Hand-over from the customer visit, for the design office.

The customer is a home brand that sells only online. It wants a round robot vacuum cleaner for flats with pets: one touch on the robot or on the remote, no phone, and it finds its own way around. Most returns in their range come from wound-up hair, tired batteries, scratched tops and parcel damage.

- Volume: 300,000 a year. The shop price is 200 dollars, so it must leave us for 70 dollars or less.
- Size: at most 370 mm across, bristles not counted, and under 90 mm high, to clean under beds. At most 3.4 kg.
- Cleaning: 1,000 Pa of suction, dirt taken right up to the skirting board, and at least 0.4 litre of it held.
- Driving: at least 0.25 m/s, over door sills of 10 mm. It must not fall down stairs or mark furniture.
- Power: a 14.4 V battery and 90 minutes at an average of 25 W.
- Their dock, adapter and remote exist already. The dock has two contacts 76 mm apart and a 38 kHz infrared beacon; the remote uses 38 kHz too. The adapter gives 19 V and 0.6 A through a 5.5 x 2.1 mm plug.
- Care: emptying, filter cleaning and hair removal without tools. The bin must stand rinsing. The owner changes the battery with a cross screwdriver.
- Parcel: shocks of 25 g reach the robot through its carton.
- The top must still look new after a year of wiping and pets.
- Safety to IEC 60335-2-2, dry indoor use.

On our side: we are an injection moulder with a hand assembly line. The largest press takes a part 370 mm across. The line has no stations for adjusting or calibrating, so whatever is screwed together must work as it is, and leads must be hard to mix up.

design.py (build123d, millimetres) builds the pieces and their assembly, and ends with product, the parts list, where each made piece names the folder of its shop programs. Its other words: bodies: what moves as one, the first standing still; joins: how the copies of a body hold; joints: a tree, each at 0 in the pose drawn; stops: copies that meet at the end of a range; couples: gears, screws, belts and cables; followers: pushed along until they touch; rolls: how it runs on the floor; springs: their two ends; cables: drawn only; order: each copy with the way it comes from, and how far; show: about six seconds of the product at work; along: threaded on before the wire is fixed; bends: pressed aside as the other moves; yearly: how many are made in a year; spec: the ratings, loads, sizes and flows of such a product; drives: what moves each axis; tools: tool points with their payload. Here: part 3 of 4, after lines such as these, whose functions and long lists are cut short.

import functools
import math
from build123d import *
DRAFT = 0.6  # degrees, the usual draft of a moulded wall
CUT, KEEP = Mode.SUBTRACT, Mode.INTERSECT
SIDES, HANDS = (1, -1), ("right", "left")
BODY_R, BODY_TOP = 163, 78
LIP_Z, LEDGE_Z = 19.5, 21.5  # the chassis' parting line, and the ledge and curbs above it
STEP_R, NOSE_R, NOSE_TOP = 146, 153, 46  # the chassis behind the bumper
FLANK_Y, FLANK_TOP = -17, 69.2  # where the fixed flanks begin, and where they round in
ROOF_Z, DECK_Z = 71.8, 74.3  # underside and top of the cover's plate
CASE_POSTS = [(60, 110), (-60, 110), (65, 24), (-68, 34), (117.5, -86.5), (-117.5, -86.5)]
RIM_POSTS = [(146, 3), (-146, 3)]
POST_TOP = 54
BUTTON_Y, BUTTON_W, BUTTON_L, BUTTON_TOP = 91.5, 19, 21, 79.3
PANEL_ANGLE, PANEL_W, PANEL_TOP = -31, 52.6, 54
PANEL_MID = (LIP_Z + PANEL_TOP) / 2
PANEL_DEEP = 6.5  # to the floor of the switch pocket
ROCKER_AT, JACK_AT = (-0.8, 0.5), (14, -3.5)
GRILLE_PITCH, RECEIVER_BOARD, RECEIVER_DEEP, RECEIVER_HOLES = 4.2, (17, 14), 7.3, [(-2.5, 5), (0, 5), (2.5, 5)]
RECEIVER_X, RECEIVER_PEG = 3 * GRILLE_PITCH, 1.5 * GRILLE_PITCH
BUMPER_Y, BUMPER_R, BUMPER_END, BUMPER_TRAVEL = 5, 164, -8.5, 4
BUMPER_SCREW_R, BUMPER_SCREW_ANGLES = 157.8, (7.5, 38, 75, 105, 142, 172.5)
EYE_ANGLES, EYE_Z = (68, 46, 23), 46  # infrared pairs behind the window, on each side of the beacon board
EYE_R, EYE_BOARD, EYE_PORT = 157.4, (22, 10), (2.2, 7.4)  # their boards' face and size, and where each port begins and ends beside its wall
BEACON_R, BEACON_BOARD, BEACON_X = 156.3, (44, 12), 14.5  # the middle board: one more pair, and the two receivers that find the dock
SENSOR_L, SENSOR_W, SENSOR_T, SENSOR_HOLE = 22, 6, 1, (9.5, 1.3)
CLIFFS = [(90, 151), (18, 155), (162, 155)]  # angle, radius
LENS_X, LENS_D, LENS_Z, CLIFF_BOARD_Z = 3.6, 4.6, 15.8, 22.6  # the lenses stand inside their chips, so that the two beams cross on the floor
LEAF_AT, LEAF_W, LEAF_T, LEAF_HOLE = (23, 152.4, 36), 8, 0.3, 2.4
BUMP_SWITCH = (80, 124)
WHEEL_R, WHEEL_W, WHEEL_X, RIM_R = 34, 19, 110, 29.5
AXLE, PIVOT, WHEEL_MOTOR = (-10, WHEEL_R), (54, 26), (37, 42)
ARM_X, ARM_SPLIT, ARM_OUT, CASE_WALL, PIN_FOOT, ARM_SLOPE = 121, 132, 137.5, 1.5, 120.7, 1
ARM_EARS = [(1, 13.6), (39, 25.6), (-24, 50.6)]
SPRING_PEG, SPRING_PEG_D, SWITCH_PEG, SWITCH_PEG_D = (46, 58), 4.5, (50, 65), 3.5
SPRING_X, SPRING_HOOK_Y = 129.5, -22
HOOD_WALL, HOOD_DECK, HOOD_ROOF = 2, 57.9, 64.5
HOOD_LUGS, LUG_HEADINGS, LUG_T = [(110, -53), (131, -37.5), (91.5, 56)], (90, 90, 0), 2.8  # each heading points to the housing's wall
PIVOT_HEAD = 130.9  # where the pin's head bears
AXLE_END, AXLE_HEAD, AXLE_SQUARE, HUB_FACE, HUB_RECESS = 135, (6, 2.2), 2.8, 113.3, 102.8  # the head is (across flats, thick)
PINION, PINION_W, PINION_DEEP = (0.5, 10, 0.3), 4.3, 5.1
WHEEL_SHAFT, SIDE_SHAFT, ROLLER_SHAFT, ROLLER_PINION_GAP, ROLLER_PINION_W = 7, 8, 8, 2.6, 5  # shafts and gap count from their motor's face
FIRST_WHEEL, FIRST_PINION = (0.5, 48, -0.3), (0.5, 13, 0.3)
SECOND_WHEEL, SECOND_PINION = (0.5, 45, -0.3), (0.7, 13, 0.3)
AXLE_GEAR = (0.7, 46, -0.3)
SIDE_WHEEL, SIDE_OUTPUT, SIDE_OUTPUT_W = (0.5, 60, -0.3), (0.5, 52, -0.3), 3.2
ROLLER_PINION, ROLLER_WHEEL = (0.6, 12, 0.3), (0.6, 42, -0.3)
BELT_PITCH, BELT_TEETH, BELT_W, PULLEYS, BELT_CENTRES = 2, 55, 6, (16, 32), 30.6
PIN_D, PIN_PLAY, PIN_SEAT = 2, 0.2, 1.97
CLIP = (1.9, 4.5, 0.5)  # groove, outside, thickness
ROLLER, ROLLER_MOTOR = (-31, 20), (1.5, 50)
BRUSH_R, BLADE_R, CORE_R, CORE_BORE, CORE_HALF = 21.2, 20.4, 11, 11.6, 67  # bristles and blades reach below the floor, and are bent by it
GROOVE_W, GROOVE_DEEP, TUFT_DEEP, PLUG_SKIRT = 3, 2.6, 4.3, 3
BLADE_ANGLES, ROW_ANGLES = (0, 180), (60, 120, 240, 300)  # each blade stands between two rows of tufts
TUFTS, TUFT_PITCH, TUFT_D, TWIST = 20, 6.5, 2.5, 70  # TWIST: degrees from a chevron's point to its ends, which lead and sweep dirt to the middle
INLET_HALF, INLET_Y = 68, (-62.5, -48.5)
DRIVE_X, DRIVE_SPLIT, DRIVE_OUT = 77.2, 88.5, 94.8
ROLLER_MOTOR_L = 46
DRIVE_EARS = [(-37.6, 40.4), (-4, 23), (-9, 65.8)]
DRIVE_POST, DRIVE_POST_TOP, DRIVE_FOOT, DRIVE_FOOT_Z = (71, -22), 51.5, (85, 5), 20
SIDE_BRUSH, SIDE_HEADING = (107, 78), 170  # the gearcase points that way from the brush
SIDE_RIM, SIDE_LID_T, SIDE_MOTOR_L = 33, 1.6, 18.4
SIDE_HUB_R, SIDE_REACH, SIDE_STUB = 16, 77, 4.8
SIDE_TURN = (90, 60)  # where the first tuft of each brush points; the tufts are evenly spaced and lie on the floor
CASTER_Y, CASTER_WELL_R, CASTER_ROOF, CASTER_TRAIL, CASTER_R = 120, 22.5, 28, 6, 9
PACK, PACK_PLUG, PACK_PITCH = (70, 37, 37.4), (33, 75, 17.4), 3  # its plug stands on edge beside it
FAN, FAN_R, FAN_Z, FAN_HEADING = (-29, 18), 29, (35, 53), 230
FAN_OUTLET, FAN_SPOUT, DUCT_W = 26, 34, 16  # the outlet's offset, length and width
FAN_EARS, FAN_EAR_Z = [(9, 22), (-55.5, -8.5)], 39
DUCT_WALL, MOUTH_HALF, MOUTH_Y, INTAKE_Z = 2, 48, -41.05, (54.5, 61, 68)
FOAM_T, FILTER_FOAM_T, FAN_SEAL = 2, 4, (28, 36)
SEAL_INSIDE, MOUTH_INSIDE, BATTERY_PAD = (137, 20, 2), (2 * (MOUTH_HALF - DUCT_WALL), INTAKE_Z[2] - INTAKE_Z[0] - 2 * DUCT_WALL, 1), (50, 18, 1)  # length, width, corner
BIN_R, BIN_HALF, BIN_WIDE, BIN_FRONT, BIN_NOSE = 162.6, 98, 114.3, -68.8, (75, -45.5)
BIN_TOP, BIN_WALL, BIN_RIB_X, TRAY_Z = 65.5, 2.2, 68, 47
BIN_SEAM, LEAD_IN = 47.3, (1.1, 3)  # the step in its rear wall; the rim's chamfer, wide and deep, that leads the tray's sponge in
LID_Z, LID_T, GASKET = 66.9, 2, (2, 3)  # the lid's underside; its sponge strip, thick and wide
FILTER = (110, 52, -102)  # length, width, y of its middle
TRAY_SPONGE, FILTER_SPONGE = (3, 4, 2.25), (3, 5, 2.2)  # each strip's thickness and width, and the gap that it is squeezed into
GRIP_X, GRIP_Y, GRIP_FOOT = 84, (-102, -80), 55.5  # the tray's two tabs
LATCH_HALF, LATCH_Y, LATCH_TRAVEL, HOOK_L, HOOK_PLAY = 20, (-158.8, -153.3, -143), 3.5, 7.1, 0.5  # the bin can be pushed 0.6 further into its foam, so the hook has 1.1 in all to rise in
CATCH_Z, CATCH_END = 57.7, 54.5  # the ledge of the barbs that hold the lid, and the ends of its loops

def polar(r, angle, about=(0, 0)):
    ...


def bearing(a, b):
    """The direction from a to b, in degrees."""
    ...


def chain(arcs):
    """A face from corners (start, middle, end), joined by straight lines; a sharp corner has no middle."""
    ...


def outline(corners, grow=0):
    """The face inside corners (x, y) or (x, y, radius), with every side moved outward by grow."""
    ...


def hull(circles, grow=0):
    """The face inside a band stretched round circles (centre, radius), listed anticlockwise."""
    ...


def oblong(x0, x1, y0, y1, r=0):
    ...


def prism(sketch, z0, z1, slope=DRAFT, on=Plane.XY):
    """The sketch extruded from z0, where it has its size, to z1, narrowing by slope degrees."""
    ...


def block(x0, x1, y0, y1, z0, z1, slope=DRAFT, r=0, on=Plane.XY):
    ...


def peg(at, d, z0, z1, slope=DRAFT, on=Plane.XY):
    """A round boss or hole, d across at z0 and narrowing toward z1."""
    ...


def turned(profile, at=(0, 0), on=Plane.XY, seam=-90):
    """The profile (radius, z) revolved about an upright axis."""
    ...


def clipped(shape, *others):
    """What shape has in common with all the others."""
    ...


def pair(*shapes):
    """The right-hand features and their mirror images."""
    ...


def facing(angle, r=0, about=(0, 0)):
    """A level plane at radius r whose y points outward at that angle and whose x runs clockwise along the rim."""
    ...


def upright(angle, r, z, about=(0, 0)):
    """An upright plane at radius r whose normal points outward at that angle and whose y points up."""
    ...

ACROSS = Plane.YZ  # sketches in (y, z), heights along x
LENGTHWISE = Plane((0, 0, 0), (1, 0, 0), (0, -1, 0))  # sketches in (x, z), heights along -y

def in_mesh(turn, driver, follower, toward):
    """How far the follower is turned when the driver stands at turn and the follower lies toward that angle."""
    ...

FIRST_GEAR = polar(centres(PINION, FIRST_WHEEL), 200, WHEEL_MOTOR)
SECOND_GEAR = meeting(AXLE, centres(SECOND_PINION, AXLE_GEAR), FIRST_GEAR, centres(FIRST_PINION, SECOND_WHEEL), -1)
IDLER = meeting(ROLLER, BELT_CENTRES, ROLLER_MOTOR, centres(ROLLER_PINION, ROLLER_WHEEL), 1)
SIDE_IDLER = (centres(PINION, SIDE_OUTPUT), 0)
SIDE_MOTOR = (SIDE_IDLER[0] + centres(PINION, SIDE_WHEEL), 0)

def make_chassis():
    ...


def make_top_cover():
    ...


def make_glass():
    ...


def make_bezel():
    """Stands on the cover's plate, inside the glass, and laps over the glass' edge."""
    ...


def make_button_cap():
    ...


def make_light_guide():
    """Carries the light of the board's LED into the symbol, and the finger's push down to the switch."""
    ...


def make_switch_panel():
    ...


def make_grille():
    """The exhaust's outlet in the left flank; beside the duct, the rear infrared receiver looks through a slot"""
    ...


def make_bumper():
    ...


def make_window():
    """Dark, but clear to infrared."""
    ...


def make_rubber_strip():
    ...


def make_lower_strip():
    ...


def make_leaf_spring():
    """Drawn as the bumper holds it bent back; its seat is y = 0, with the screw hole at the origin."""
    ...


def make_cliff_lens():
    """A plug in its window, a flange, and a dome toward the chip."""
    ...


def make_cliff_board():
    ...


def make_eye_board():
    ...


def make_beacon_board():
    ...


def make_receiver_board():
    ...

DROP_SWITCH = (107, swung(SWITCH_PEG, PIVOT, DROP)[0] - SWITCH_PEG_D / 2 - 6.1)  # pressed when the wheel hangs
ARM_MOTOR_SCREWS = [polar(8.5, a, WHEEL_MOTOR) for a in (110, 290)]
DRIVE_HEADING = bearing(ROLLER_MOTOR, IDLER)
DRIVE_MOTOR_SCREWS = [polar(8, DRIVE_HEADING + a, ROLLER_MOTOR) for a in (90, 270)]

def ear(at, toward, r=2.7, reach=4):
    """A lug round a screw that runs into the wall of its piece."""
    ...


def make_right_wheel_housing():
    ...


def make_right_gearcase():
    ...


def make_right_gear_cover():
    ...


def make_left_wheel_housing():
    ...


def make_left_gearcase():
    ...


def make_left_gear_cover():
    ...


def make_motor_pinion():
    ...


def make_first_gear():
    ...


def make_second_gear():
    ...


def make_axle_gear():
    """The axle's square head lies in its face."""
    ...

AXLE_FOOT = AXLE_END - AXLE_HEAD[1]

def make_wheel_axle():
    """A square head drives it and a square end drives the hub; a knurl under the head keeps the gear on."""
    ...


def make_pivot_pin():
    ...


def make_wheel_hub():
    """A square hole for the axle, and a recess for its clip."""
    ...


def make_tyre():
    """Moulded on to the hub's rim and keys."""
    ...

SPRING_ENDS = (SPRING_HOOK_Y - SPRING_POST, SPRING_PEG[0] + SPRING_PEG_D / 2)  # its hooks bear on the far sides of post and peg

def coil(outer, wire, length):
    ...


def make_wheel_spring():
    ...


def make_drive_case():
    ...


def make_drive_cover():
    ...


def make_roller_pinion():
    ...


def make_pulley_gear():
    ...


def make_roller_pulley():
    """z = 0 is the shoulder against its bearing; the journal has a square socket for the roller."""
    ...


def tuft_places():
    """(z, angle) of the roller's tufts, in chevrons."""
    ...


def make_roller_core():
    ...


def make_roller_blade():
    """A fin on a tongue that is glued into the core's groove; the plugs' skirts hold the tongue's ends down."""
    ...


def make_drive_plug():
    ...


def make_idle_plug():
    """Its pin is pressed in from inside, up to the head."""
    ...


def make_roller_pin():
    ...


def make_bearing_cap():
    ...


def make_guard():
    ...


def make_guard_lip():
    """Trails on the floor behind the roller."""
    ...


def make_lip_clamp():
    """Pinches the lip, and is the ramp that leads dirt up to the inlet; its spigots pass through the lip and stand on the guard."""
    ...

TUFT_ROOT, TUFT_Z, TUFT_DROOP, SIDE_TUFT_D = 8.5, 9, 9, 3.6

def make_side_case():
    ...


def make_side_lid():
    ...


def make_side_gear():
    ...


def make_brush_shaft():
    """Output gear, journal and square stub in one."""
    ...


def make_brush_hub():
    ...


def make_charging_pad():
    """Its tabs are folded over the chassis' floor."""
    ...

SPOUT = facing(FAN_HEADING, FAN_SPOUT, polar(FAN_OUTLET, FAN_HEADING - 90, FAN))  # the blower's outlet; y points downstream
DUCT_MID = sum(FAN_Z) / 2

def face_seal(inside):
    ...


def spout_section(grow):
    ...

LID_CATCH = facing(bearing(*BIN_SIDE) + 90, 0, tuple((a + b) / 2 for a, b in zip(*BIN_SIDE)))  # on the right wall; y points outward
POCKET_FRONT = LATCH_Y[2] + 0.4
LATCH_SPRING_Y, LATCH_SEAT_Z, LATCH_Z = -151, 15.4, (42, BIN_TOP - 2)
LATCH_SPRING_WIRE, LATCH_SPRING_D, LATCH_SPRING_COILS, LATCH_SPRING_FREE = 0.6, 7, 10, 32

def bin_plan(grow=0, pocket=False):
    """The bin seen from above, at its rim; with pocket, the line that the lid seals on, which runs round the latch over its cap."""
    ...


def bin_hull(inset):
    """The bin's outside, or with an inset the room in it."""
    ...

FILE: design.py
def bin_ports():
    """Dirt inlet and air outlet."""
    return [block(-INLET_HALF, INLET_HALF, INLET_Y[0] - 2.5, INLET_Y[1] - 2.5, 20, 50, -DRAFT, r=2), block(2 - MOUTH_HALF, MOUTH_HALF - 2, -50, -40, INTAKE_Z[0] + 2, 70, -DRAFT)]


def latch_window():
    return block(3 - LATCH_HALF, LATCH_HALF - 3, 40, 61, BIN_R - 4.5, BIN_R + 2, -DRAFT, r=2, on=LENGTHWISE)


def catch_room(half, z0, z1):
    """What a slide forms at the right-hand catch: so wide along the bin, from inside its wall outward."""
    x, y, _ = LID_CATCH.origin
    return block(y - half, y + half, z0, z1, x - 5, x + 40, -DRAFT, on=ACROSS)


def catch_barb():
    x, y, _ = LID_CATCH.origin
    section = outline([(-0.6, CATCH_Z), (0.9, CATCH_Z), (0.9, CATCH_Z + 0.5), (-0.6, CATCH_Z + 2.9)])
    return clipped(prism(section, -6, 6, 0, ACROSS).moved(LID_CATCH.location), block(y - 3.5, y + 3.9, 50, 70, x - 5, x + 5, on=ACROSS))


def make_bin():
    within = bin_hull(BIN_WALL / 2)
    rib_y = -math.sqrt((BIN_R - 3.4) ** 2 - BIN_RIB_X**2)
    wide, deep = LEAD_IN
    with BuildPart() as tub:
        add(bin_hull(0))
        add(bin_hull(BIN_WALL), mode=CUT)
        # Lead-ins for the tray's sponge, round the rim and at the sill of the air outlet
        sill = outline([(BIN_NOSE[1] - BIN_WALL + wide, INTAKE_Z[0] + 2.1), (BIN_NOSE[1] - 4, INTAKE_Z[0] + 2.1), (BIN_NOSE[1] - 4, INTAKE_Z[0] - 4), (BIN_NOSE[1] - BIN_WALL - wide, INTAKE_Z[0] - 4)])
        add([prism(bin_plan(wide - BIN_WALL), BIN_TOP, BIN_TOP - deep - 0.6, math.degrees(math.atan2(wide, deep))),
             clipped(prism(sill, -50, 50, 0, ACROSS), block(2.2 - MOUTH_HALF, MOUTH_HALF - 2.2, -52, -40, 50, 60, -DRAFT))], mode=CUT)
        # The latch's pocket; two upright ribs in the rear wall and six ledges carry the filter tray
        pocket = block(-LATCH_HALF - 2.1, LATCH_HALF + 2.1, -170, POCKET_FRONT + 1.7, LATCH_Z[1], 10, -DRAFT / 1.2).cut(block(-LATCH_HALF - 0.7, LATCH_HALF + 0.7, -180, POCKET_FRONT + 0.3, BIN_TOP, 9, DRAFT / 1.2))
        ledges = [block(x0, x1, y0, y1, TRAY_Z, 10, -DRAFT) for x0, x1, y0, y1 in ((99.5, 110, -88.6, -87.4), (43.4, 44.6, -160, -149.5), (84.4, 85.6, -75.5, -68))]
        ledges.append(block(12, 13.3, POCKET_FRONT - 4, POCKET_FRONT + 1, LATCH_Z[0] - LATCH_TRAVEL, 10, -DRAFT / 1.2))  # the latch's stop
        add([clipped(shape, within) for shape in [pocket, *pair(peg((BIN_RIB_X, rib_y), 3.4, TRAY_Z, 10, -DRAFT / 1.2), *ledges), peg((0, LATCH_SPRING_Y), 9, LATCH_SEAT_Z, 10, 0)]])
        add([peg((0, LATCH_SPRING_Y), 3.6, LATCH_SEAT_Z - 1, LATCH_SEAT_Z + 5), *pair(catch_barb())])
        # Dirt inlet, air outlet, the latch's window with a scoop under it, and the seat of its cap
        scoop = chain([((-LATCH_HALF + 1, 38.5), (0, 30), (LATCH_HALF - 1, 38.5))])
        add([*bin_ports(), latch_window(), prism(scoop, BIN_R - 3, BIN_R + 2, 0, LENGTHWISE).cut(peg((0, 0), 2 * BIN_R - 2.2, 20, 50, 0)),
             block(-LATCH_HALF - 2.1, LATCH_HALF + 2.1, -170, POCKET_FRONT + 2, LATCH_Z[1], 70, 0)], mode=CUT)
        # The step round the rear wall, and a channel over each rib
        step = turned([(BIN_R - 1.05, 9), (BIN_R + 2, 9), (BIN_R + 2, BIN_SEAM), (BIN_R - 0.65, BIN_SEAM)], seam=90)
        channel = block(-1.5, 1.5, BIN_R - 1.15, BIN_R + 2, BIN_TOP - 3.5, 9, -DRAFT, on=facing(bearing((0, 0), (BIN_RIB_X, rib_y))))
        add(pair(clipped(step, block(LATCH_HALF + 5, 130, -170, -100, 50, 0, -DRAFT)), channel), mode=CUT)
    return tub.part


def make_bin_lid():
    length, _, y = FILTER
    top, inside = LID_Z + LID_T, -GASKET[1] - 0.1
    with BuildPart() as lid:
        add(prism(bin_plan(), LID_Z, top, 0))
        # A stiffening tongue inside the sponge strip, open at the air outlet and the latch; ribs that hold the filter down
        tongue = prism(bin_plan(inside), LID_Z, LID_Z - 2.9, 0).cut(prism(bin_plan(inside - 1.3), LID_Z + 1, 60, 0))
        add([tongue.cut(block(-BIN_NOSE[0] + 8, BIN_NOSE[0] - 8, -60, -40, 60, 70, 0), block(-LATCH_HALF - 3, LATCH_HALF + 3, -170, -130, 60, 70, 0)),
             *pair(block(length / 2 - 2.4, length / 2 - 0.8, y - 18, y + 18, LID_Z + 1, TRAY_Z + 6.7))])
        # At each side a loop that springs over the bin's barb; a fingernail under its bevelled end frees it
        loop = clipped(block(-7, 7, 0.1, 1.45, LID_Z, CATCH_END, on=LID_CATCH), prism(outline([(0, 70), (0, CATCH_END + 1.6), (0.7, CATCH_END), (2, CATCH_END), (2, 70)]), -8, 8, 0, ACROSS).moved(LID_CATCH.location))
        add(pair(block(-7, 7, -1, 1.45, LID_Z, top, 0, on=LID_CATCH), loop.cut(catch_room(4.1, CATCH_Z + 0.02, CATCH_Z + 2.8))))
        add(hook_slot(0.6), mode=CUT)
    return lid.part


def make_lid_seal():
    thick, wide = GASKET
    with BuildPart() as strip:
        add(prism(bin_plan(pocket=True), LID_Z, LID_Z - thick, 0))
        add([prism(bin_plan(-wide + 0.01, pocket=True), LID_Z + 1, 60, 0), block(2 - MOUTH_HALF, MOUTH_HALF - 2, -60, -40, 60, 70, 0)], mode=CUT)
    return strip.part


def tray_plan(gap):
    """The room in the bin at the tray's height, less a gap all round."""
    with BuildSketch() as plan:
        add(bin_plan(-BIN_WALL - 0.2 - gap))
        add(oblong(-LATCH_HALF - 2.25 - gap, LATCH_HALF + 2.25 + gap, -180, POCKET_FRONT + 1.85 + gap), mode=CUT)
    return plan.face()


def filter_plan(grow):
    length, width, y = FILTER
    return oblong(-length / 2 - grow, length / 2 + grow, y - width / 2 - grow, y + width / 2 + grow, 2 + grow)


def grip_ribs():
    """On the outer face of the right-hand tab: a foot, two ribs, and a lip that a finger hooks under."""
    top = LID_Z - 0.3
    return [block(GRIP_X, GRIP_X + 3.35, GRIP_Y[0] + 0.3, GRIP_Y[1] - 0.3, GRIP_FOOT, TRAY_Z + 1, -DRAFT)] + [block(GRIP_Y[0] + 0.5, GRIP_Y[1] - 0.5, z - 1.3, z, GRIP_X + 0.4, GRIP_X + out, 0, on=ACROSS) for z, out in ((top - 7, 1.8), (top - 3.5, 1.8), (top, 3.3))]


def make_filter_tray():
    """Parts the bin into a dirty room below and a clean one above; its rim and its well each bear a sponge seal, and its plate is a lip under the rim's."""
    floor, plate, rim, y = TRAY_Z - 9, TRAY_Z + 1.6, TRAY_Z + 7, FILTER[2]
    gap, well = TRAY_SPONGE[2], FILTER_SPONGE[2]
    with BuildPart() as tray:
        add([prism(tray_plan(0.4), TRAY_Z, plate, 0), prism(tray_plan(gap), plate, rim)])
        add(prism(tray_plan(gap + 1.6), plate, rim + 1, -DRAFT), mode=CUT)
        add([prism(filter_plan(2), TRAY_Z, floor), prism(filter_plan(well + 1.7), plate, rim)])
        # Two walls that the lid holds down, and two tabs to lift it by, with room for a finger on both sides
        r = BIN_R - BIN_WALL - gap - 0.3
        wall = turned([(r - 1.8, TRAY_Z + 1), (r, TRAY_Z + 1), (r - 0.22, LID_Z - 0.2), (r - 1.58, LID_Z - 0.2)], seam=90)
        add(pair(clipped(wall, block(LATCH_HALF + 8, BIN_WIDE - 10, -170, -100, TRAY_Z + 1, 70)), block(GRIP_X - 1.1, GRIP_X + 1.1, *GRIP_Y, plate, LID_Z - 0.3), *grip_ribs()))
        bars = [block(x - 16.5, x + 16.5, y + dy - 10.5, y + dy + 10.5, floor - 1, floor + 3, 0, r=2) for x in (-35.4, 0, 35.4) for dy in (-11.7, 11.7)]
        add([prism(filter_plan(0.15), floor + 1.6, rim, -DRAFT), prism(filter_plan(well), plate, rim + 1, -DRAFT), *bars], mode=CUT)
    return tray.part


def sponge_strip(outside, inside, width):
    z = TRAY_Z + 1.7
    with BuildPart() as strip:
        add(prism(outside, z, z + width, 0))
        add(prism(inside, z - 1, z + width + 1, 0), mode=CUT)
    return strip.part


def make_tray_seal():
    thick, width, gap = TRAY_SPONGE
    return sponge_strip(tray_plan(gap - thick), tray_plan(gap + 0.03), width)


def make_filter_seal():
    thick, width, _ = FILTER_SPONGE
    return sponge_strip(filter_plan(thick), filter_plan(0), width)


def make_foam_filter():
    length, width, _ = FILTER
    with BuildPart() as foam:
        with BuildSketch():
            RectangleRounded(length, width, 2)
        extrude(amount=FILTER_FOAM_T)
    return foam.part


def make_inlet_seal():
    return face_seal(SEAL_INSIDE)


def make_latch():
    """A finger cup that is pushed down against its spring; its hook stands behind a rib of the top cover, which rides over its ramp as the bin goes in."""
    back, hook, front = (-y for y in LATCH_Y)
    low, high = LATCH_Z
    with BuildPart() as latch:
        add([block(-LATCH_HALF, LATCH_HALF, low, high, hook, end, r=1.5, on=LENGTHWISE) for end in (back, front)])
        add(block(1.9 - LATCH_HALF, LATCH_HALF - 1.9, low + 2, high - 2, back + 1, front + 2, r=2, on=LENGTHWISE), mode=CUT)
        ramp = prism(outline([(-hook, high - 1), (-hook, FLANK_TOP + 2.9), (0.9 - hook, FLANK_TOP + 2.9), (HOOK_L - hook, FLANK_TOP - 0.7), (HOOK_L - hook, high - 1)]), -9, 9, 0, ACROSS)
        add([clipped(ramp, block(-8, 8, high - 2, 80, hook, front, on=LENGTHWISE)), block(-1.6, 1.6, low - 5, low + 1, hook, hook - 2.8, 0, r=1, on=LENGTHWISE)])
        add(pair(block(1, 6, high + 0.1, 80, hook - 2.4, front, -DRAFT, on=LENGTHWISE)), mode=CUT)  # the ramp is three ribs
    return latch.part


def hook_slot(play):
    return block(-8.1 - play, 8.1 + play, LATCH_Y[1] - play, LATCH_Y[1] + HOOK_L + play, 60, 70, 0)


def make_latch_cap():
    """Welded in level with the bin's rim, so that the lid's sponge runs over it; its inner edges lead the tray's sponge in."""
    with BuildPart() as cap:
        add(clipped(block(-LATCH_HALF - 2.1, LATCH_HALF + 2.1, -170, POCKET_FRONT + 1.7, LATCH_Z[1], BIN_TOP, 0), peg((0, 0), 2 * BIN_R, 60, 70, 0)))
        bevel = block(-30, 30, -BIN_R + 4.2, -130, LATCH_Z[1] + 0.4, 70, 0).cut(block(-LATCH_HALF - 2.1, LATCH_HALF + 2.1, -170, POCKET_FRONT + 1.7, LATCH_Z[1] + 0.4, BIN_TOP + 0.1, 30))
        add([bevel, hook_slot(0.1)], mode=CUT)
    return cap.part


def make_latch_spring():
    return coil(LATCH_SPRING_D, LATCH_SPRING_WIRE, LATCH_Z[0] - LATCH_SEAT_Z)


# ---------------------------------------------------------------- bought parts

def screw(d, length, head, high, point):
    """A pan-head screw with a cross recess; its head bears on z = 0."""
    tip = [(0, -length), (0.1 * d, -length), (d / 2, 0.8 * d - length)] if point else [(0, -length), (0.38 * d, -length), (d / 2, 0.12 * d - length)]
    with BuildPart() as part:
        add(turned(tip + [(d / 2, 0), (head / 2, 0), (head / 2, 0.55 * high), (head / 3, high), (0, high)]))
        with Locations((0, 0, high)):
            Box(0.5 * head, 0.11 * head, high, mode=CUT)
            Box(0.11 * head, 0.5 * head, high, mode=CUT)
    return part.part


def make_tapping_screw(d, length):
    return screw(d, length, 1.9 * d, 0.83 * d, True)


def make_machine_screw(d, length):
    return screw(d, length, 2 * d, {2: 1.6, 2.5: 2.1}[d], False)


def make_dowel(d, length):
    with BuildPart() as dowel:
        Cylinder(d / 2, length, align=(Align.CENTER, Align.CENTER, Align.MIN))
        chamfer(dowel.edges().filter_by(GeomType.CIRCLE), d / 10)
    return dowel.part


def make_clip():
    """Open toward +x; three lugs bear in the groove."""
    groove, outside, thick = CLIP
    with BuildPart() as clip:
        with BuildSketch():
            Circle(outside / 2)
            Circle(groove / 2, mode=CUT)
            add(outline([(0, -0.82), (0.6, -0.82), (3, -1.1), (3, 1.1), (0.6, 0.82), (0, 0.82)]), mode=CUT)
            with PolarLocations(0.95, 2, 125, 220):
                Circle(0.5, mode=CUT)
        extrude(amount=thick)
    return clip.part


def make_ring(bore, outside, width):
    """A washer, a sintered bush, or a ring of a ball bearing."""
    with BuildPart() as ring:
        with BuildSketch():
            Circle(outside / 2)
            Circle(bore / 2, mode=CUT)
        extrude(amount=width)
    return ring.part


def make_motor_can(d, length, boss, shaft, screws, thread, tabs, vents=(), tags_at=90):
    """A brushed motor whose face is z = 0: drawn can, end cap, bearing boss, tapped holes and two tags."""
    with BuildPart() as can:
        add(turned([(0, boss[1]), (boss[0] / 2, boss[1]), (boss[0] / 2, 0), (d / 2, 0, 0.9), (d / 2, 2.5 - length), (d / 2 - 0.5, 2.5 - length), (d / 2 - 0.5, -length), (0, -length)]))
        with Locations((0, 0, -length - tabs / 2)), PolarLocations(0.33 * d, 2, tags_at):
            Box(0.4, 0.1 * d, tabs)
        add([peg((0, 0), shaft + 0.04, boss[1] + 1, -length - 1, 0), *[peg((x, 0), thread, 1, -5, 0) for x in (screws, -screws)]], mode=CUT)
        for z in vents:
            with Locations((0, d / 2, -z), (0, -d / 2, -z)):
                Box(0.35 * d, 4, 3, mode=CUT)
    return can.part


WHEEL_MOTOR_L = 30.8


def make_wheel_motor():
    """With the Hall encoder's board and its six-pole socket on the tags."""
    with BuildPart() as motor:
        add(make_motor_can(24.4, WHEEL_MOTOR_L, (6.4, 1.4), 2, 8.5, 2.5, 3, (8,)))
        add([peg((0, 0), 22, -WHEEL_MOTOR_L - 2, -WHEEL_MOTOR_L - 3.2, 0).cut(peg((0, 0), 3, 0, -40, 0)), block(6.2, 9.6, -5.5, 5.5, -WHEEL_MOTOR_L - 3.2, -WHEEL_MOTOR_L - 8, 0)])
    return motor.part


def make_wheel_rotor():
    """The shaft, with the encoder's magnet on its rear end."""
    with BuildPart() as rotor:
        add([peg((0, 0), 2, WHEEL_SHAFT, -WHEEL_MOTOR_L - 6.5, 0), peg((0, 0), 11, -WHEEL_MOTOR_L - 4, -WHEEL_MOTOR_L - 6.5, 0)])
    return rotor.part


def make_shaft(d, out, back):
    with BuildPart() as shaft:
        add(peg((0, 0), d, out, -back, 0))
    return shaft.part


def make_blower():
    """Scroll, spout, ears and the brushless motor under it, about the impeller's axis."""
    low, high = FAN_Z
    home = Pos(-FAN[0], -FAN[1])
    scroll = [((0, 0), FAN_R - 0.5), (polar(FAN_OUTLET + DUCT_W / 2 - FAN_R, FAN_HEADING - 90), FAN_R - 0.2)]
    spout = Plane(home * SPOUT.location * Pos(0, 0, DUCT_MID) * Rot(90, 0, 0))
    with BuildPart() as blower:
        add([prism(hull(scroll), low, high, 0), prism(spout_section(0), 0, FAN_SPOUT, 0, spout), peg((0, 0), 32, low, low - 16, 0)])
        ears = [(x - FAN[0], y - FAN[1]) for x, y in FAN_EARS]
        add([prism(ear(at, (0, 0), 5, 8), FAN_EAR_Z, FAN_EAR_Z + 1.5, 0) for at in ears])
        add([prism(hull(scroll, -1.6), low + 1.6, high - 1.6, 0), prism(spout_section(-1.8), -1, FAN_SPOUT - 2, 0, spout), peg((0, 0), 28, high - 2, high + 1, 0),
             peg((0, 0), 3.05, low + 2, low - 14, 0), *[peg(at, 6, low, high, 0) for at in ears]], mode=CUT)
    return blower.part


def make_impeller():
    low, high, r = FAN_Z[0] + 2.2, FAN_Z[1] - 2.2, FAN_R - 4
    blade = chain([(polar(13, 0), polar(19.5, 22), polar(r - 0.2, 50)), (polar(r - 0.2, 54), polar(19.5, 26), polar(13, 6))])
    with BuildPart() as impeller:
        add([turned([(0, low - 14), (1.5, low - 14), (1.5, low - 0.6), (3, low - 0.6), (3, low), (r, low), (r, low + 1.2), (6, low + 1.2), (2.5, low + 6), (0, low + 6)]),
             turned([(14, high - 1.2), (r, high - 3.5), (r, high - 2.5), (14, high)])])
        cone = turned([(0, low), (r + 1, low), (r + 1, high - 3.2), (12, high - 0.2), (0, high - 0.2)])
        add([clipped(prism(blade, low + 0.5, high, 0), cone).rotate(Axis.Z, 40 * k) for k in range(9)])
    return impeller.part


def make_grommet():
    with BuildPart() as grommet:
        add(turned([(2, -1.5), (4.3, -1.5, 0.6), (4.3, 0), (3, 0), (3, 1.5), (4.3, 1.5), (4.3, 3, 0.6), (2, 3)]))
    return grommet.part


def belt_point(s, h):
    """The point s along the belt's pitch line, clockwise from the top of the small pulley, and h outside it."""
    small, large = (count * BELT_PITCH / math.tau for count in PULLEYS)
    lean = math.asin((small - large) / BELT_CENTRES)
    run, wrap = BELT_CENTRES * math.cos(lean), large * (math.pi - 2 * lean)
    if s < run:
        return (small + h) * math.sin(lean) + s * math.cos(lean), (small + h) * math.cos(lean) - s * math.sin(lean)
    if s < run + wrap:
        return polar(large + h, math.degrees(math.pi / 2 - lean - (s - run) / large), (BELT_CENTRES, 0))
    if s < 2 * run + wrap:
        s -= run + wrap
        return BELT_CENTRES + (large + h) * math.sin(lean) - s * math.cos(lean), -(large + h) * math.cos(lean) - s * math.sin(lean)
    return polar(small + h, math.degrees(lean - math.pi / 2 - (s - 2 * run - wrap) / small))


def make_belt():
    """GT2, drawn round its pulleys: the small one at the origin, the large one on +x."""
    tooth = [(-0.68, 0), (-0.48, 0.47), (-0.22, 0.7), (0.22, 0.7), (0.48, 0.47), (0.68, 0)]
    inside = [belt_point((k + 0.5) * BELT_PITCH + along, -0.25 - deep) for k in range(BELT_TEETH) for along, deep in tooth]
    with BuildPart() as belt:
        with BuildSketch():
            add(hull([(at, count * BELT_PITCH / math.tau + 0.38) for at, count in zip(((0, 0), (BELT_CENTRES, 0)), PULLEYS)]))
            add(outline(inside), mode=CUT)
        extrude(amount=BELT_W)
    return belt.part


def bristles(root, sections, flutes):
    """A tuft along z: a round root (d, length), then fluted sections (z, width, thickness, sag)."""
    ring = lambda z, w, t, sag=0: Wire.make_polygon([(w / 2 * k * math.cos(a), t / 2 * k * math.sin(a) - sag, z) for n in range(2 * flutes) for a, k in [(math.pi * n / flutes, 1 - 0.25 * (n % 2))]])
    with BuildPart() as tuft:
        add([peg((0, 0), root[0], 0, root[1], 0), Solid.make_loft([ring(*s) for s in [(root[1] - 0.2, root[0] - 0.1, root[0] - 0.1), *sections]], ruled=True)])
    return tuft.part


def make_roller_tuft():
    return bristles((TUFT_D + 0.07, TUFT_DEEP + 0.2), [(BRUSH_R - CORE_R + TUFT_DEEP, 5.4, 4.4)], 5)


def make_side_tuft():
    """Set to reach 2.5 mm below the floor, and drawn as that bends it up; its tips fan out and pass under the curve of the tyre."""
    return bristles((SIDE_TUFT_D + 0.07, 9.5), [(27, 4.6, 3.5, 0.4), (44, 6.4, 2.9, 0.45), (57, 8, 2.1, -0.65), (SIDE_REACH - TUFT_ROOT, 9.4, 1.4, -2.05)], 8)


def make_battery():
    length, width, height = PACK
    with BuildPart() as pack:
        add(prism(oblong(-width / 2, width / 2, 0, height, 9), -length / 2, length / 2, 0, ACROSS))
    return pack.part


def make_battery_socket():
    """On the robot's lead; y runs along the leads, and the plug's latch drops behind its nose."""
    with BuildPart() as socket:
        add([block(-5.2, 5.2, -10, 3, 0, 5.4, 0, r=0.4), block(-1, 1, 0, 1.2, 5, 6.1, 0)])
        add(block(-4.35, 4.35, -4, 4, 0.8, 4.6, 0), mode=CUT)
    return socket.part


def make_battery_plug():
    with BuildPart() as plug:
        add([block(-4.3, 4.3, -3.95, 4, 0.85, 4.55, 0), block(-4.9, 4.9, 3, 10, 0, 5.1, 0, r=0.4)])
        add([block(-1.5, 1.5, 4, 5.2, 5, 7, 0), block(-1.5, 1.5, -1.2, 9, 6.2, 7, 0), block(-1.5, 1.5, -1.2, -0.05, 5.5, 7, 0)])
    return plug.part


def make_pleated_filter():
    length, width, _ = FILTER
    folds = [(4 - length / 2 - 1 + 2 * k, 0.5 + 8 * (k % 2)) for k in range(53)]
    with BuildPart() as part:
        add(block(-length / 2, length / 2, -width / 2, width / 2, 0, 9.8, 0, r=2))
        add(block(3.2 - length / 2, length / 2 - 3.2, 2 - width / 2, width / 2 - 2, -1, 11, 0), mode=CUT)
        add(prism(outline(folds + [(x, z + 1) for x, z in folds[::-1]]), 1 - width / 2, width / 2 - 1, 0, LENGTHWISE))
        add(block(-9, 9, 7, 21, 0.4 - width / 2, 1.6 - width / 2, 0, r=3, on=LENGTHWISE))  # the pull tab
    return part.part


def make_mesh_filter():
    length, width, _ = FILTER
    with BuildPart() as mesh:
        add(block(-length / 2, length / 2, -width / 2, width / 2, 0, 0.3, 0, r=2))
    return mesh.part


ROCKER_SWITCH_L = 21  # rim length, in front of the panel
ROCKER_SWITCH_W = 15  # rim width
ROCKER_SWITCH_RIM = 2  # rim thickness
ROCKER_SWITCH_CUT_L = 19.2  # cut-out length
ROCKER_SWITCH_CUT_W = 13  # cut-out width
ROCKER_SWITCH_PANEL_MIN = 0.8  # thinnest panel
ROCKER_SWITCH_PANEL_MAX = 2.5  # thickest panel
ROCKER_SWITCH_DEPTH = 12.5  # body depth behind the panel's front, without the tabs
ROCKER_SWITCH_TILT = 10  # tilt of the rocker to either side
ROCKER_SWITCH_TAB_W = 4.8  # width of the push-on tabs
ROCKER_SWITCH_TAB_L = 7.5  # length of the tabs
ROCKER_SWITCH_TABS = [[0, 0], [7, 0]]  # tabs' places, x and y


def make_rocker_switch_housing():
    with BuildPart() as housing:
        with Locations((0, 0, ROCKER_SWITCH_RIM / 2)):
            Box(ROCKER_SWITCH_L, ROCKER_SWITCH_W, ROCKER_SWITCH_RIM)
        fillet(housing.edges().filter_by(Axis.Z), 1)
        chamfer(housing.faces().sort_by(Axis.Z)[-1].edges(), 0.5)
        with Locations((0, 0, -ROCKER_SWITCH_DEPTH / 2)):
            Box(ROCKER_SWITCH_CUT_L - 0.3, ROCKER_SWITCH_CUT_W - 0.3, ROCKER_SWITCH_DEPTH)
        with BuildSketch(Plane.XZ):  # snap wedges at both ends; their slopes take every panel thickness
            end = ROCKER_SWITCH_CUT_L / 2 - 0.2
            Polygon((end, -ROCKER_SWITCH_PANEL_MIN), (end + 0.75, -ROCKER_SWITCH_PANEL_MAX - 0.4), (end, -ROCKER_SWITCH_DEPTH * 0.65), align=None)
            mirror(about=Plane.YZ)
        extrude(amount=ROCKER_SWITCH_CUT_W * 0.22, both=True)
        with Locations((0, 0, -2.5 - ROCKER_SWITCH_L / 10)):  # well for the rocker
            Box(ROCKER_SWITCH_CUT_L - 2.3, ROCKER_SWITCH_CUT_W - 1.7, ROCKER_SWITCH_L, align=(Align.CENTER, Align.CENTER, Align.MIN), mode=Mode.SUBTRACT)
        with Locations(Location((0, 0, ROCKER_SWITCH_RIM / 2), (90, 0, 0))):
            Cylinder(0.65, ROCKER_SWITCH_CUT_W - 0.8, mode=Mode.SUBTRACT)  # the rocker's pivots snap in here
        with Locations(*[(x, y, -ROCKER_SWITCH_DEPTH - ROCKER_SWITCH_TAB_L / 2) for x, y in ROCKER_SWITCH_TABS]):
            Box(0.8, ROCKER_SWITCH_TAB_W, ROCKER_SWITCH_TAB_L)
        with Locations(*[Location((x, y, -ROCKER_SWITCH_DEPTH - ROCKER_SWITCH_TAB_L * 0.6), (0, 90, 0)) for x, y in ROCKER_SWITCH_TABS]):
            Cylinder(ROCKER_SWITCH_TAB_W / 7, 2, mode=Mode.SUBTRACT)
    return housing.part


def make_rocker_switch_rocker():
    r, slope = ROCKER_SWITCH_CUT_L / 2 - 1.3, math.tan(math.radians(ROCKER_SWITCH_TILT))
    top = ROCKER_SWITCH_RIM / 2 + 0.3  # height of the V's bottom above the pivot
    with BuildPart() as level:
        with BuildSketch(Plane.XZ):
            Circle(r)
            Polygon((0, top), (r, top + r * slope), (r, -2), (-r, -2), (-r, top + r * slope), align=None, mode=Mode.INTERSECT)
        extrude(amount=ROCKER_SWITCH_CUT_W / 2 - 1, both=True)
        with Locations(Location((0, 0, 0), (90, 0, 0))):
            Cylinder(0.6, ROCKER_SWITCH_CUT_W - 0.9)
        with BuildSketch(Plane(Location((0.55 * r, 0, top + 0.55 * r * slope), (0, -ROCKER_SWITCH_TILT, 0)))):
            Rectangle(r * 0.4, 0.6)  # I: on
        extrude(amount=-0.2, mode=Mode.SUBTRACT)
        with BuildSketch(Plane(Location((-0.55 * r, 0, top + 0.55 * r * slope), (0, ROCKER_SWITCH_TILT, 0)))):
            Circle(r * 0.2)  # O: off
            Circle(r * 0.2 - 0.5, mode=Mode.SUBTRACT)
        extrude(amount=-0.2, mode=Mode.SUBTRACT)
    with BuildPart() as rocker:
        with Locations(Location((0, 0, ROCKER_SWITCH_RIM / 2), (0, -ROCKER_SWITCH_TILT, 0))):
            add(level.part)
    return rocker.part


def make_jack():
    """DC socket 5.5 x 2.1 with a square face and two snap wedges."""
    with BuildPart() as jack:
        wedge = prism(outline([(4.4, -1.65), (5, -1.7), (4.4, -6)]), -2, 2, 0, LENGTHWISE)
        add([block(-6, 6, -5.5, 5.5, 0, 2.5, 0, r=0.5), block(-4.5, 4.5, -4.5, 4.5, 0, -11, 0), *pair(wedge), *[block(x - 0.2, x + 0.2, -1.2, 1.2, -10, -15, 0) for x in (-3, 3)]])
        add(turned([(1, -7), (3.1, -7), (3.1, 3), (0, 3), (0, 1.5), (1, 1.5, 0.8)]), mode=CUT)
    return jack.part


SUB_MICROSWITCH_LEVER_HX = -5.4  # lever's hinge along x
SUB_MICROSWITCH_LEVER_HY = 5.3  # lever's hinge above the mounting holes
SUB_MICROSWITCH_LEVER_REACH = 10.8  # lever's length from its hinge
SUB_MICROSWITCH_LEVER_LIFT = 12.5  # lever's slope at rest
SUB_MICROSWITCH_LEVER_WIDE = 3.2  # lever width
SUB_MICROSWITCH_LEVER_ROLLER = 0  # roller diameter, 0 for a plain lever
SUB_MICROSWITCH_LEVER_RISE = 0  # roller's axis above the lever
SUB_MICROSWITCH_LEVER_L = 12.8  # case length
SUB_MICROSWITCH_LEVER_H = 6.5  # case height
SUB_MICROSWITCH_LEVER_T = 5.8  # case thickness
SUB_MICROSWITCH_LEVER_BELOW = 1.5  # mounting holes above the case's foot
SUB_MICROSWITCH_LEVER_PITCH = 6.5  # between the mounting holes
SUB_MICROSWITCH_LEVER_HOLE = 2  # mounting hole
SUB_MICROSWITCH_LEVER_PX = -1.5  # plunger from the middle, along x
SUB_MICROSWITCH_LEVER_PD = 1.6  # plunger diameter
SUB_MICROSWITCH_LEVER_TX = [-5.08, 0, 5.08]  # terminals along x
SUB_MICROSWITCH_LEVER_TERM_W = 1.2  # terminal width
SUB_MICROSWITCH_LEVER_TERM_L = 3.5  # terminal length
SUB_MICROSWITCH_LEVER_TERM_T = 0.5  # terminal thickness
SUB_MICROSWITCH_LEVER_EYE = 0  # hole in the terminal, 0 for none


def make_sub_microswitch_lever_case():
    top = SUB_MICROSWITCH_LEVER_H - SUB_MICROSWITCH_LEVER_BELOW
    with BuildPart() as case:
        with Locations((0, top - SUB_MICROSWITCH_LEVER_H / 2, SUB_MICROSWITCH_LEVER_T / 2)):
            Box(SUB_MICROSWITCH_LEVER_L, SUB_MICROSWITCH_LEVER_H, SUB_MICROSWITCH_LEVER_T)
        chamfer(case.edges().filter_by(Axis.Z), 0.4)
        with Locations((-SUB_MICROSWITCH_LEVER_PITCH / 2, 0, SUB_MICROSWITCH_LEVER_T / 2), (SUB_MICROSWITCH_LEVER_PITCH / 2, 0, SUB_MICROSWITCH_LEVER_T / 2)):
            Cylinder(SUB_MICROSWITCH_LEVER_HOLE / 2, SUB_MICROSWITCH_LEVER_T, mode=Mode.SUBTRACT)
        with Locations((SUB_MICROSWITCH_LEVER_PX, top - 1.4, SUB_MICROSWITCH_LEVER_T / 2)):
            Box(SUB_MICROSWITCH_LEVER_PD + 0.9, 2.8, SUB_MICROSWITCH_LEVER_PD + 0.1, mode=Mode.SUBTRACT)  # the plunger's guide
        with Locations((SUB_MICROSWITCH_LEVER_HX, SUB_MICROSWITCH_LEVER_HY, SUB_MICROSWITCH_LEVER_T / 2)):
            Cylinder(0.65, SUB_MICROSWITCH_LEVER_WIDE + 0.2, mode=Mode.SUBTRACT)  # groove for the lever's hinge
        with BuildSketch(Plane.XY.offset(SUB_MICROSWITCH_LEVER_T - 1.2)):
            with Locations((0, top - SUB_MICROSWITCH_LEVER_H / 2)):
                Rectangle(SUB_MICROSWITCH_LEVER_L, SUB_MICROSWITCH_LEVER_H)
                Rectangle(SUB_MICROSWITCH_LEVER_L - 0.4, SUB_MICROSWITCH_LEVER_H - 0.4, mode=Mode.SUBTRACT)
        extrude(amount=0.15, mode=Mode.SUBTRACT)  # joint of case and cover
    return case.part


def make_sub_microswitch_lever_lever():
    under = (SUB_MICROSWITCH_LEVER_PX - SUB_MICROSWITCH_LEVER_HX) * math.tan(math.radians(SUB_MICROSWITCH_LEVER_LIFT)) + SUB_MICROSWITCH_LEVER_HY  # the lever's height over the plunger
    foot = SUB_MICROSWITCH_LEVER_H - SUB_MICROSWITCH_LEVER_BELOW - 1
    with BuildPart() as lever:
        with Locations(Location((SUB_MICROSWITCH_LEVER_HX, SUB_MICROSWITCH_LEVER_HY, SUB_MICROSWITCH_LEVER_T / 2), (0, 0, SUB_MICROSWITCH_LEVER_LIFT))):
            Cylinder(0.6, SUB_MICROSWITCH_LEVER_WIDE)  # rolled end, the hinge
            with Locations((SUB_MICROSWITCH_LEVER_REACH / 2, 0, 0)):
                Box(SUB_MICROSWITCH_LEVER_REACH, 0.3, SUB_MICROSWITCH_LEVER_WIDE)
            if SUB_MICROSWITCH_LEVER_ROLLER:
                with Locations((SUB_MICROSWITCH_LEVER_REACH, SUB_MICROSWITCH_LEVER_RISE / 2 + 0.3, SUB_MICROSWITCH_LEVER_WIDE / 2 - 0.15), (SUB_MICROSWITCH_LEVER_REACH, SUB_MICROSWITCH_LEVER_RISE / 2 + 0.3, 0.15 - SUB_MICROSWITCH_LEVER_WIDE / 2)):
                    Box(2, SUB_MICROSWITCH_LEVER_RISE + 0.9, 0.3)  # ears
                with Locations((SUB_MICROSWITCH_LEVER_REACH, SUB_MICROSWITCH_LEVER_RISE, 0)):
                    Cylinder(SUB_MICROSWITCH_LEVER_ROLLER / 2, SUB_MICROSWITCH_LEVER_WIDE - 0.6)
                    Cylinder(0.6, SUB_MICROSWITCH_LEVER_WIDE + 0.4)
        with Locations(Location((SUB_MICROSWITCH_LEVER_PX, (under - 0.1 + foot) / 2, SUB_MICROSWITCH_LEVER_T / 2), (90, 0, 0))):
            Cylinder(SUB_MICROSWITCH_LEVER_PD / 2, under - 0.1 - foot)  # the plunger, which follows the lever
    return lever.part


def make_sub_microswitch_lever_terminals():
    with BuildPart() as tabs:
        with Locations(*[(x, -SUB_MICROSWITCH_LEVER_BELOW - SUB_MICROSWITCH_LEVER_TERM_L / 2, SUB_MICROSWITCH_LEVER_T / 2) for x in SUB_MICROSWITCH_LEVER_TX]):
            Box(SUB_MICROSWITCH_LEVER_TERM_T, SUB_MICROSWITCH_LEVER_TERM_L, SUB_MICROSWITCH_LEVER_TERM_W)
        if SUB_MICROSWITCH_LEVER_EYE:
            with Locations(*[Location((x, -SUB_MICROSWITCH_LEVER_BELOW - SUB_MICROSWITCH_LEVER_TERM_L + 2.2, SUB_MICROSWITCH_LEVER_T / 2), (0, 90, 0)) for x in SUB_MICROSWITCH_LEVER_TX]):
                Cylinder(SUB_MICROSWITCH_LEVER_EYE / 2, 2, mode=Mode.SUBTRACT)
    return tabs.part


def make_tact_body():
    with BuildPart() as body:
        add([block(-3, 3, -3, 3, 0, 3.5, 0), *[block(-4.5, 4.5, y - 0.35, y + 0.35, 0, 0.3, 0) for y in (-2.25, 2.25)]])
        add(peg((0, 0), 3.7, 2.2, 4, 0), mode=CUT)
    return body.part


def make_tact_button():
    with BuildPart() as button:
        add(peg((0, 0), 3.5, 2.7, 5, 0))
    return button.part


# ---------------------------------------------------------------- places

HOME, FLIP = Location(), Rot(180, 0, 0)


def across(x, at, spin=0):
    """The right and the left place on a crosswise axis at (y, z): the piece's z points outward, and spin turns its x from +y toward +z."""
    return [Plane((side * x, *at), (0, *polar(1, spin)), (side, 0, 0)).location for side in SIDES]


def both_ways(x, points):
    """Places at several (y, z): all on the right, then all on the left."""
    return [across(x, at)[k] for k in range(2) for at in points]

def lying(at, z):
    """The right and the left place of a microswitch; the left one is turned over."""
    return [Pos(*at, z), Pos(-at[0], at[1], z + SUB_MICROSWITCH_LEVER_T) * Rot(0, 180, 0)]


WHEEL_MOTORS = across(ARM_X, WHEEL_MOTOR, bearing(WHEEL_MOTOR, ARM_MOTOR_SCREWS[0]))
FIRST_SPIN = in_mesh(0, PINION, FIRST_WHEEL, bearing(WHEEL_MOTOR, FIRST_GEAR))
SECOND_SPIN = in_mesh(FIRST_SPIN, FIRST_PINION, SECOND_WHEEL, bearing(FIRST_GEAR, SECOND_GEAR))
AXLE_SPIN = in_mesh(SECOND_SPIN, SECOND_PINION, AXLE_GEAR, bearing(SECOND_GEAR, AXLE))

BELT_HEADING = bearing(IDLER, ROLLER)
IDLER_SPIN = BELT_HEADING + bearing((0, 0), belt_point(50.5 * BELT_PITCH + 2, 0))
ROLLER_SPIN = BELT_HEADING + bearing((BELT_CENTRES, 0), belt_point(24.5 * BELT_PITCH, 0))
ROLLER_PINION_SPIN = in_mesh(IDLER_SPIN, ROLLER_WHEEL, ROLLER_PINION, bearing(IDLER, ROLLER_MOTOR))
ROLLER_PLACE = across(0, ROLLER, -90)[0]

SIDE_HEADINGS = (SIDE_HEADING, 180 - SIDE_HEADING)
SIDE_CASES = [Location((side * SIDE_BRUSH[0], SIDE_BRUSH[1], 0), heading) for side, heading in zip(SIDES, SIDE_HEADINGS)]
BRUSH_SPINS = [turn - heading for turn, heading in zip(SIDE_TURN, SIDE_HEADINGS)]
SIDE_GEAR_SPINS = [in_mesh(spin, SIDE_OUTPUT, PINION, 0) for spin in BRUSH_SPINS]
BRUSHES = [case * Rot(0, 0, spin) for case, spin in zip(SIDE_CASES, BRUSH_SPINS)]
SIDE_GEARS = [case * Location((*SIDE_IDLER, SIDE_RIM - 2), spin) * FLIP for case, spin in zip(SIDE_CASES, SIDE_GEAR_SPINS)]
SIDE_PINIONS = [case * Location((*SIDE_MOTOR, SIDE_RIM + SIDE_LID_T - SIDE_SHAFT + PINION_DEEP), in_mesh(spin, SIDE_WHEEL, PINION, 0)) * FLIP for case, spin in zip(SIDE_CASES, SIDE_GEAR_SPINS)]
SIDE_MOTORS = [case * Location((*SIDE_MOTOR, SIDE_RIM + SIDE_LID_T), 90) * FLIP for case in SIDE_CASES]

PANEL = upright(PANEL_ANGLE, BODY_R, PANEL_MID).location
GRILLE = upright(180 - PANEL_ANGLE, BODY_R, PANEL_MID).location
RECEIVER = GRILLE * Pos(RECEIVER_X, 0, -RECEIVER_DEEP - SENSOR_T)
ROCKER = PANEL * Location((*ROCKER_AT, -PANEL_DEEP), 90)
JACK = PANEL * Pos(*JACK_AT, -PANEL_DEEP)
PODS = [facing(*cliff).location for cliff in CLIFFS]
CLIFF_BOARDS = [pod * Pos(0, 0, CLIFF_BOARD_Z + SENSOR_T) * FLIP for pod in PODS]
# From the middle outward, on the right and then on the left; each board's x points toward the middle
EYE_BOARDS = [upright(90 - side * (90 - a), EYE_R - SENSOR_T, EYE_Z, (0, BUMPER_Y)).location * Rot(0, 0, 90 - 90 * side) for side in SIDES for a in EYE_ANGLES]
BEACON = upright(90, BEACON_R - SENSOR_T, EYE_Z, (0, BUMPER_Y)).location
LEAVES = [Pos(LEAF_AT), Pos(-LEAF_AT[0], *LEAF_AT[1:]) * Rot(0, 180, 0)]
SWITCHES = lying(DROP_SWITCH, HOOD_DECK) + lying(BUMP_SWITCH, NOSE_TOP)
BUTTON = Pos(0, BUTTON_Y, DECK_Z)
CASTER_AT = (CASTER_Y - CASTER_TRAIL, CASTER_R)
FILTER_Z = TRAY_Z - 7.4
SEAL_Y = sum(INLET_Y) / 2


if __name__ == "__main__":
    wheel_motor, wheel_rotor, wheel_pinion = make_wheel_motor(), make_wheel_rotor(), make_motor_pinion()
    first_gear, second_gear, axle_gear, axle, hub, tyre = make_first_gear(), make_second_gear(), make_axle_gear(), make_wheel_axle(), make_wheel_hub(), make_tyre()
    side_case, side_lid, side_gear, brush_shaft, brush_hub, side_tuft = make_side_case(), make_side_lid(), make_side_gear(), make_brush_shaft(), make_brush_hub(), make_side_tuft()
    side_motor, side_rotor = make_motor_can(24.4, SIDE_MOTOR_L, (6, 1.2), 2, 8.5, 2, 1.5, tags_at=0), make_shaft(2, SIDE_SHAFT, SIDE_MOTOR_L - 1)
    blade, roller_tuft, cliff_board, cliff_lens, eye_board = make_roller_blade(), make_roller_tuft(), make_cliff_board(), make_cliff_lens(), make_eye_board()
    switch_case, switch_lever, switch_terminals = make_sub_microswitch_lever_case(), make_sub_microswitch_lever_lever(), make_sub_microswitch_lever_terminals()
    leaf, pad, grommet, wheel_spring = make_leaf_spring(), make_charging_pad(), make_grommet(), make_wheel_spring()
    case_screw, inner_screw, bumper_screw, gear_screw, short_screw = (make_tapping_screw(*size) for size in ((3, 10), (2.6, 10), (2.6, 7), (2.2, 8), (2.2, 6.5)))
    motor_screw, long_motor_screw, small_motor_screw, washer = make_machine_screw(2.5, 4), make_machine_screw(2.5, 5), make_machine_screw(2, 4), make_ring(3.2, 7, 0.5)
    gear_pin, side_pin, pivot_pin, axle_bush, clip = make_dowel(PIN_D, 16), make_dowel(PIN_D, 12), make_pivot_pin(), make_ring(4, 8, 4), make_clip()

    assembly = Compound(children=[
        HOME * make_chassis(),  # Chassis-1
        HOME * make_top_cover(),  # Top cover-1
        Pos(0, 0, DECK_Z) * make_glass(),  # Glass-1
        BUTTON * make_bezel(),  # Bezel-1
        BUTTON * make_button_cap(),  # Button cap-1
        BUTTON * make_light_guide(),  # Light guide-1
        *[Pos(*at, z - 2) * FLIP * case_screw for at, z in [(at, POST_TOP) for at in CASE_POSTS] + [(at, NOSE_TOP) for at in RIM_POSTS] + [(DRIVE_FOOT, DRIVE_FOOT_Z)]],  # Case screw
        PANEL * make_switch_panel(),  # Switch panel-1
        ROCKER * make_rocker_switch_housing(),  # Rocker housing-1
        ROCKER * make_rocker_switch_rocker(),  # Rocker-1
        JACK * make_jack(),  # Jack-1
        GRILLE * make_grille(),  # Grille-1
        RECEIVER * make_receiver_board(),  # Receiver board-1

        HOME * make_bumper(),  # Bumper-1
        HOME * make_window(),  # Window-1
        HOME * make_rubber_strip(),  # Rubber strip-1
        HOME * make_lower_strip(),  # Lower strip-1
        *[Pos(*polar(BUMPER_SCREW_R, a, (0, BUMPER_Y)), LIP_Z - 2.1) * FLIP * bumper_screw for a in BUMPER_SCREW_ANGLES],  # Bumper screw
        *[place * leaf for place in LEAVES],  # Leaf spring
        *[place * Pos(0, LEAF_T, 0) * Rot(-90, 0, 0) * short_screw for place in LEAVES],  # Leaf screw
        *[place * eye_board for place in EYE_BOARDS],  # Eye board
        BEACON * make_beacon_board(),  # Beacon board-1
        *[place * cliff_board for place in CLIFF_BOARDS],  # Cliff board
        *[pod * Pos(side * LENS_X, 0, LENS_Z) * cliff_lens for pod in PODS for side in SIDES],  # Cliff lens
        *[place * switch_case for place in SWITCHES],  # Microswitch
        *[place * switch_lever for place in SWITCHES],  # Microswitch lever
        *[place * switch_terminals for place in SWITCHES],  # Microswitch terminals

        HOME * make_right_wheel_housing(),  # Right wheel housing-1
        HOME * make_left_wheel_housing(),  # Left wheel housing-1
        HOME * make_right_gearcase(),  # Right gearcase-1
        HOME * make_left_gearcase(),  # Left gearcase-1
        HOME * make_right_gear_cover(),  # Right gear cover-1
        HOME * make_left_gear_cover(),  # Left gear cover-1
        *[place * wheel_motor for place in WHEEL_MOTORS],  # Wheel motor
        *[place * wheel_rotor for place in across(ARM_X, WHEEL_MOTOR)],  # Wheel rotor
        *[place * motor_screw for place in both_ways(ARM_X + CASE_WALL, ARM_MOTOR_SCREWS)],  # Motor screw
        *[place * wheel_pinion for place in across(ARM_X + WHEEL_SHAFT - PINION_DEEP, WHEEL_MOTOR) + SIDE_PINIONS],  # Motor pinion
        *[place * first_gear for place in across(ARM_X + 2.2, FIRST_GEAR, FIRST_SPIN)],  # First gear
        *[place * second_gear for place in across(ARM_X + 5.7, SECOND_GEAR, SECOND_SPIN)],  # Second gear
        *[place * axle_gear for place in across(ARM_X + 9.4, AXLE, AXLE_SPIN)],  # Axle gear
        *[place * gear_pin for place in both_ways(PIN_FOOT, (FIRST_GEAR, SECOND_GEAR)) + across(DRIVE_X + 0.8, IDLER)[:1]],  # Gear pin
        *[place * axle for place in across(AXLE_FOOT, AXLE, AXLE_SPIN)],  # Wheel axle
        *[place * clip for place in across(HUB_RECESS - 0.05 - CLIP[2], AXLE)],  # Axle clip
        *[place * axle_bush for place in across(ARM_X - 7.5, AXLE) + across(ARM_X + 4.9, AXLE)],  # Axle bush
        *[place * hub for place in across(WHEEL_X, AXLE, AXLE_SPIN)],  # Wheel hub
        *[place * tyre for place in across(WHEEL_X, AXLE, AXLE_SPIN)],  # Tyre
        *[place * pivot_pin for place in across(PIVOT_HEAD, PIVOT)],  # Pivot pin
        *[Pos(side * SPRING_X, SPRING_ENDS[0], SPRING_PEG[1]) * Rot(-90, 0, 0) * wheel_spring for side in SIDES],  # Wheel spring
        *[place * gear_screw for place in both_ways(ARM_SPLIT + 1.8, ARM_EARS) + both_ways(DRIVE_SPLIT + 1.8, DRIVE_EARS)[:3]],  # Gearcase screw
        *[Pos(side * x, y, LEDGE_Z + LUG_T) * inner_screw for side in SIDES for x, y in HOOD_LUGS],  # Housing screw

        HOME * make_drive_case(),  # Drive case-1
        HOME * make_drive_cover(),  # Drive cover-1
        across(DRIVE_X, ROLLER_MOTOR, DRIVE_HEADING + 90)[0] * make_motor_can(27.7, ROLLER_MOTOR_L, (10, 2), 2.3, 8, 2.5, 5, (9,)),  # Roller motor-1
        across(DRIVE_X, ROLLER_MOTOR)[0] * make_shaft(2.3, ROLLER_SHAFT, ROLLER_MOTOR_L - 1),  # Roller rotor-1
        *[place * long_motor_screw for place in both_ways(DRIVE_X + 1.8, DRIVE_MOTOR_SCREWS)[:2]],  # Roller motor screw
        across(DRIVE_X + ROLLER_PINION_GAP, ROLLER_MOTOR, ROLLER_PINION_SPIN)[0] * make_roller_pinion(),  # Roller pinion-1
        across(DRIVE_X + 2.8, IDLER, IDLER_SPIN)[0] * make_pulley_gear(),  # Pulley gear-1
        across(DRIVE_X + 8.1, IDLER, BELT_HEADING)[0] * make_belt(),  # Belt-1
        across(DRIVE_X + 6.8, ROLLER, ROLLER_SPIN)[0] * make_roller_pulley(),  # Roller pulley-1
        across(DRIVE_X + 1.8, ROLLER)[0] * make_ring(12.9, 19, 5),  # Bearing outer ring-1
        across(DRIVE_X + 1.8, ROLLER)[0] * make_ring(10, 12.9, 5),  # Bearing inner ring-1
        Pos(*DRIVE_POST, DRIVE_POST_TOP + 2) * inner_screw,  # Drive screw-1
        ROLLER_PLACE * make_roller_core(),  # Roller core-1
        *[ROLLER_PLACE * Rot(0, 0, angle) * blade for angle in BLADE_ANGLES],  # Roller blade
        *[ROLLER_PLACE * upright(angle, CORE_R - TUFT_DEEP, z).location * roller_tuft for z, angle in tuft_places()],  # Roller tuft
        across(CORE_HALF, ROLLER, ROLLER_SPIN)[0] * make_drive_plug(),  # Drive plug-1
        across(CORE_HALF, ROLLER)[1] * make_idle_plug(),  # Idle plug-1
        across(CORE_HALF, ROLLER)[1] * FLIP * make_roller_pin(),  # Roller pin-1
        across(CORE_HALF + 7.7, ROLLER)[1] * make_ring(3, 6, 4),  # Roller bush-1
        across(CORE_HALF + 7.7, ROLLER)[1] * make_bearing_cap(),  # Bearing cap-1
        HOME * make_guard(),  # Guard-1
        HOME * make_guard_lip(),  # Guard lip-1
        HOME * make_lip_clamp(),  # Lip clamp-1
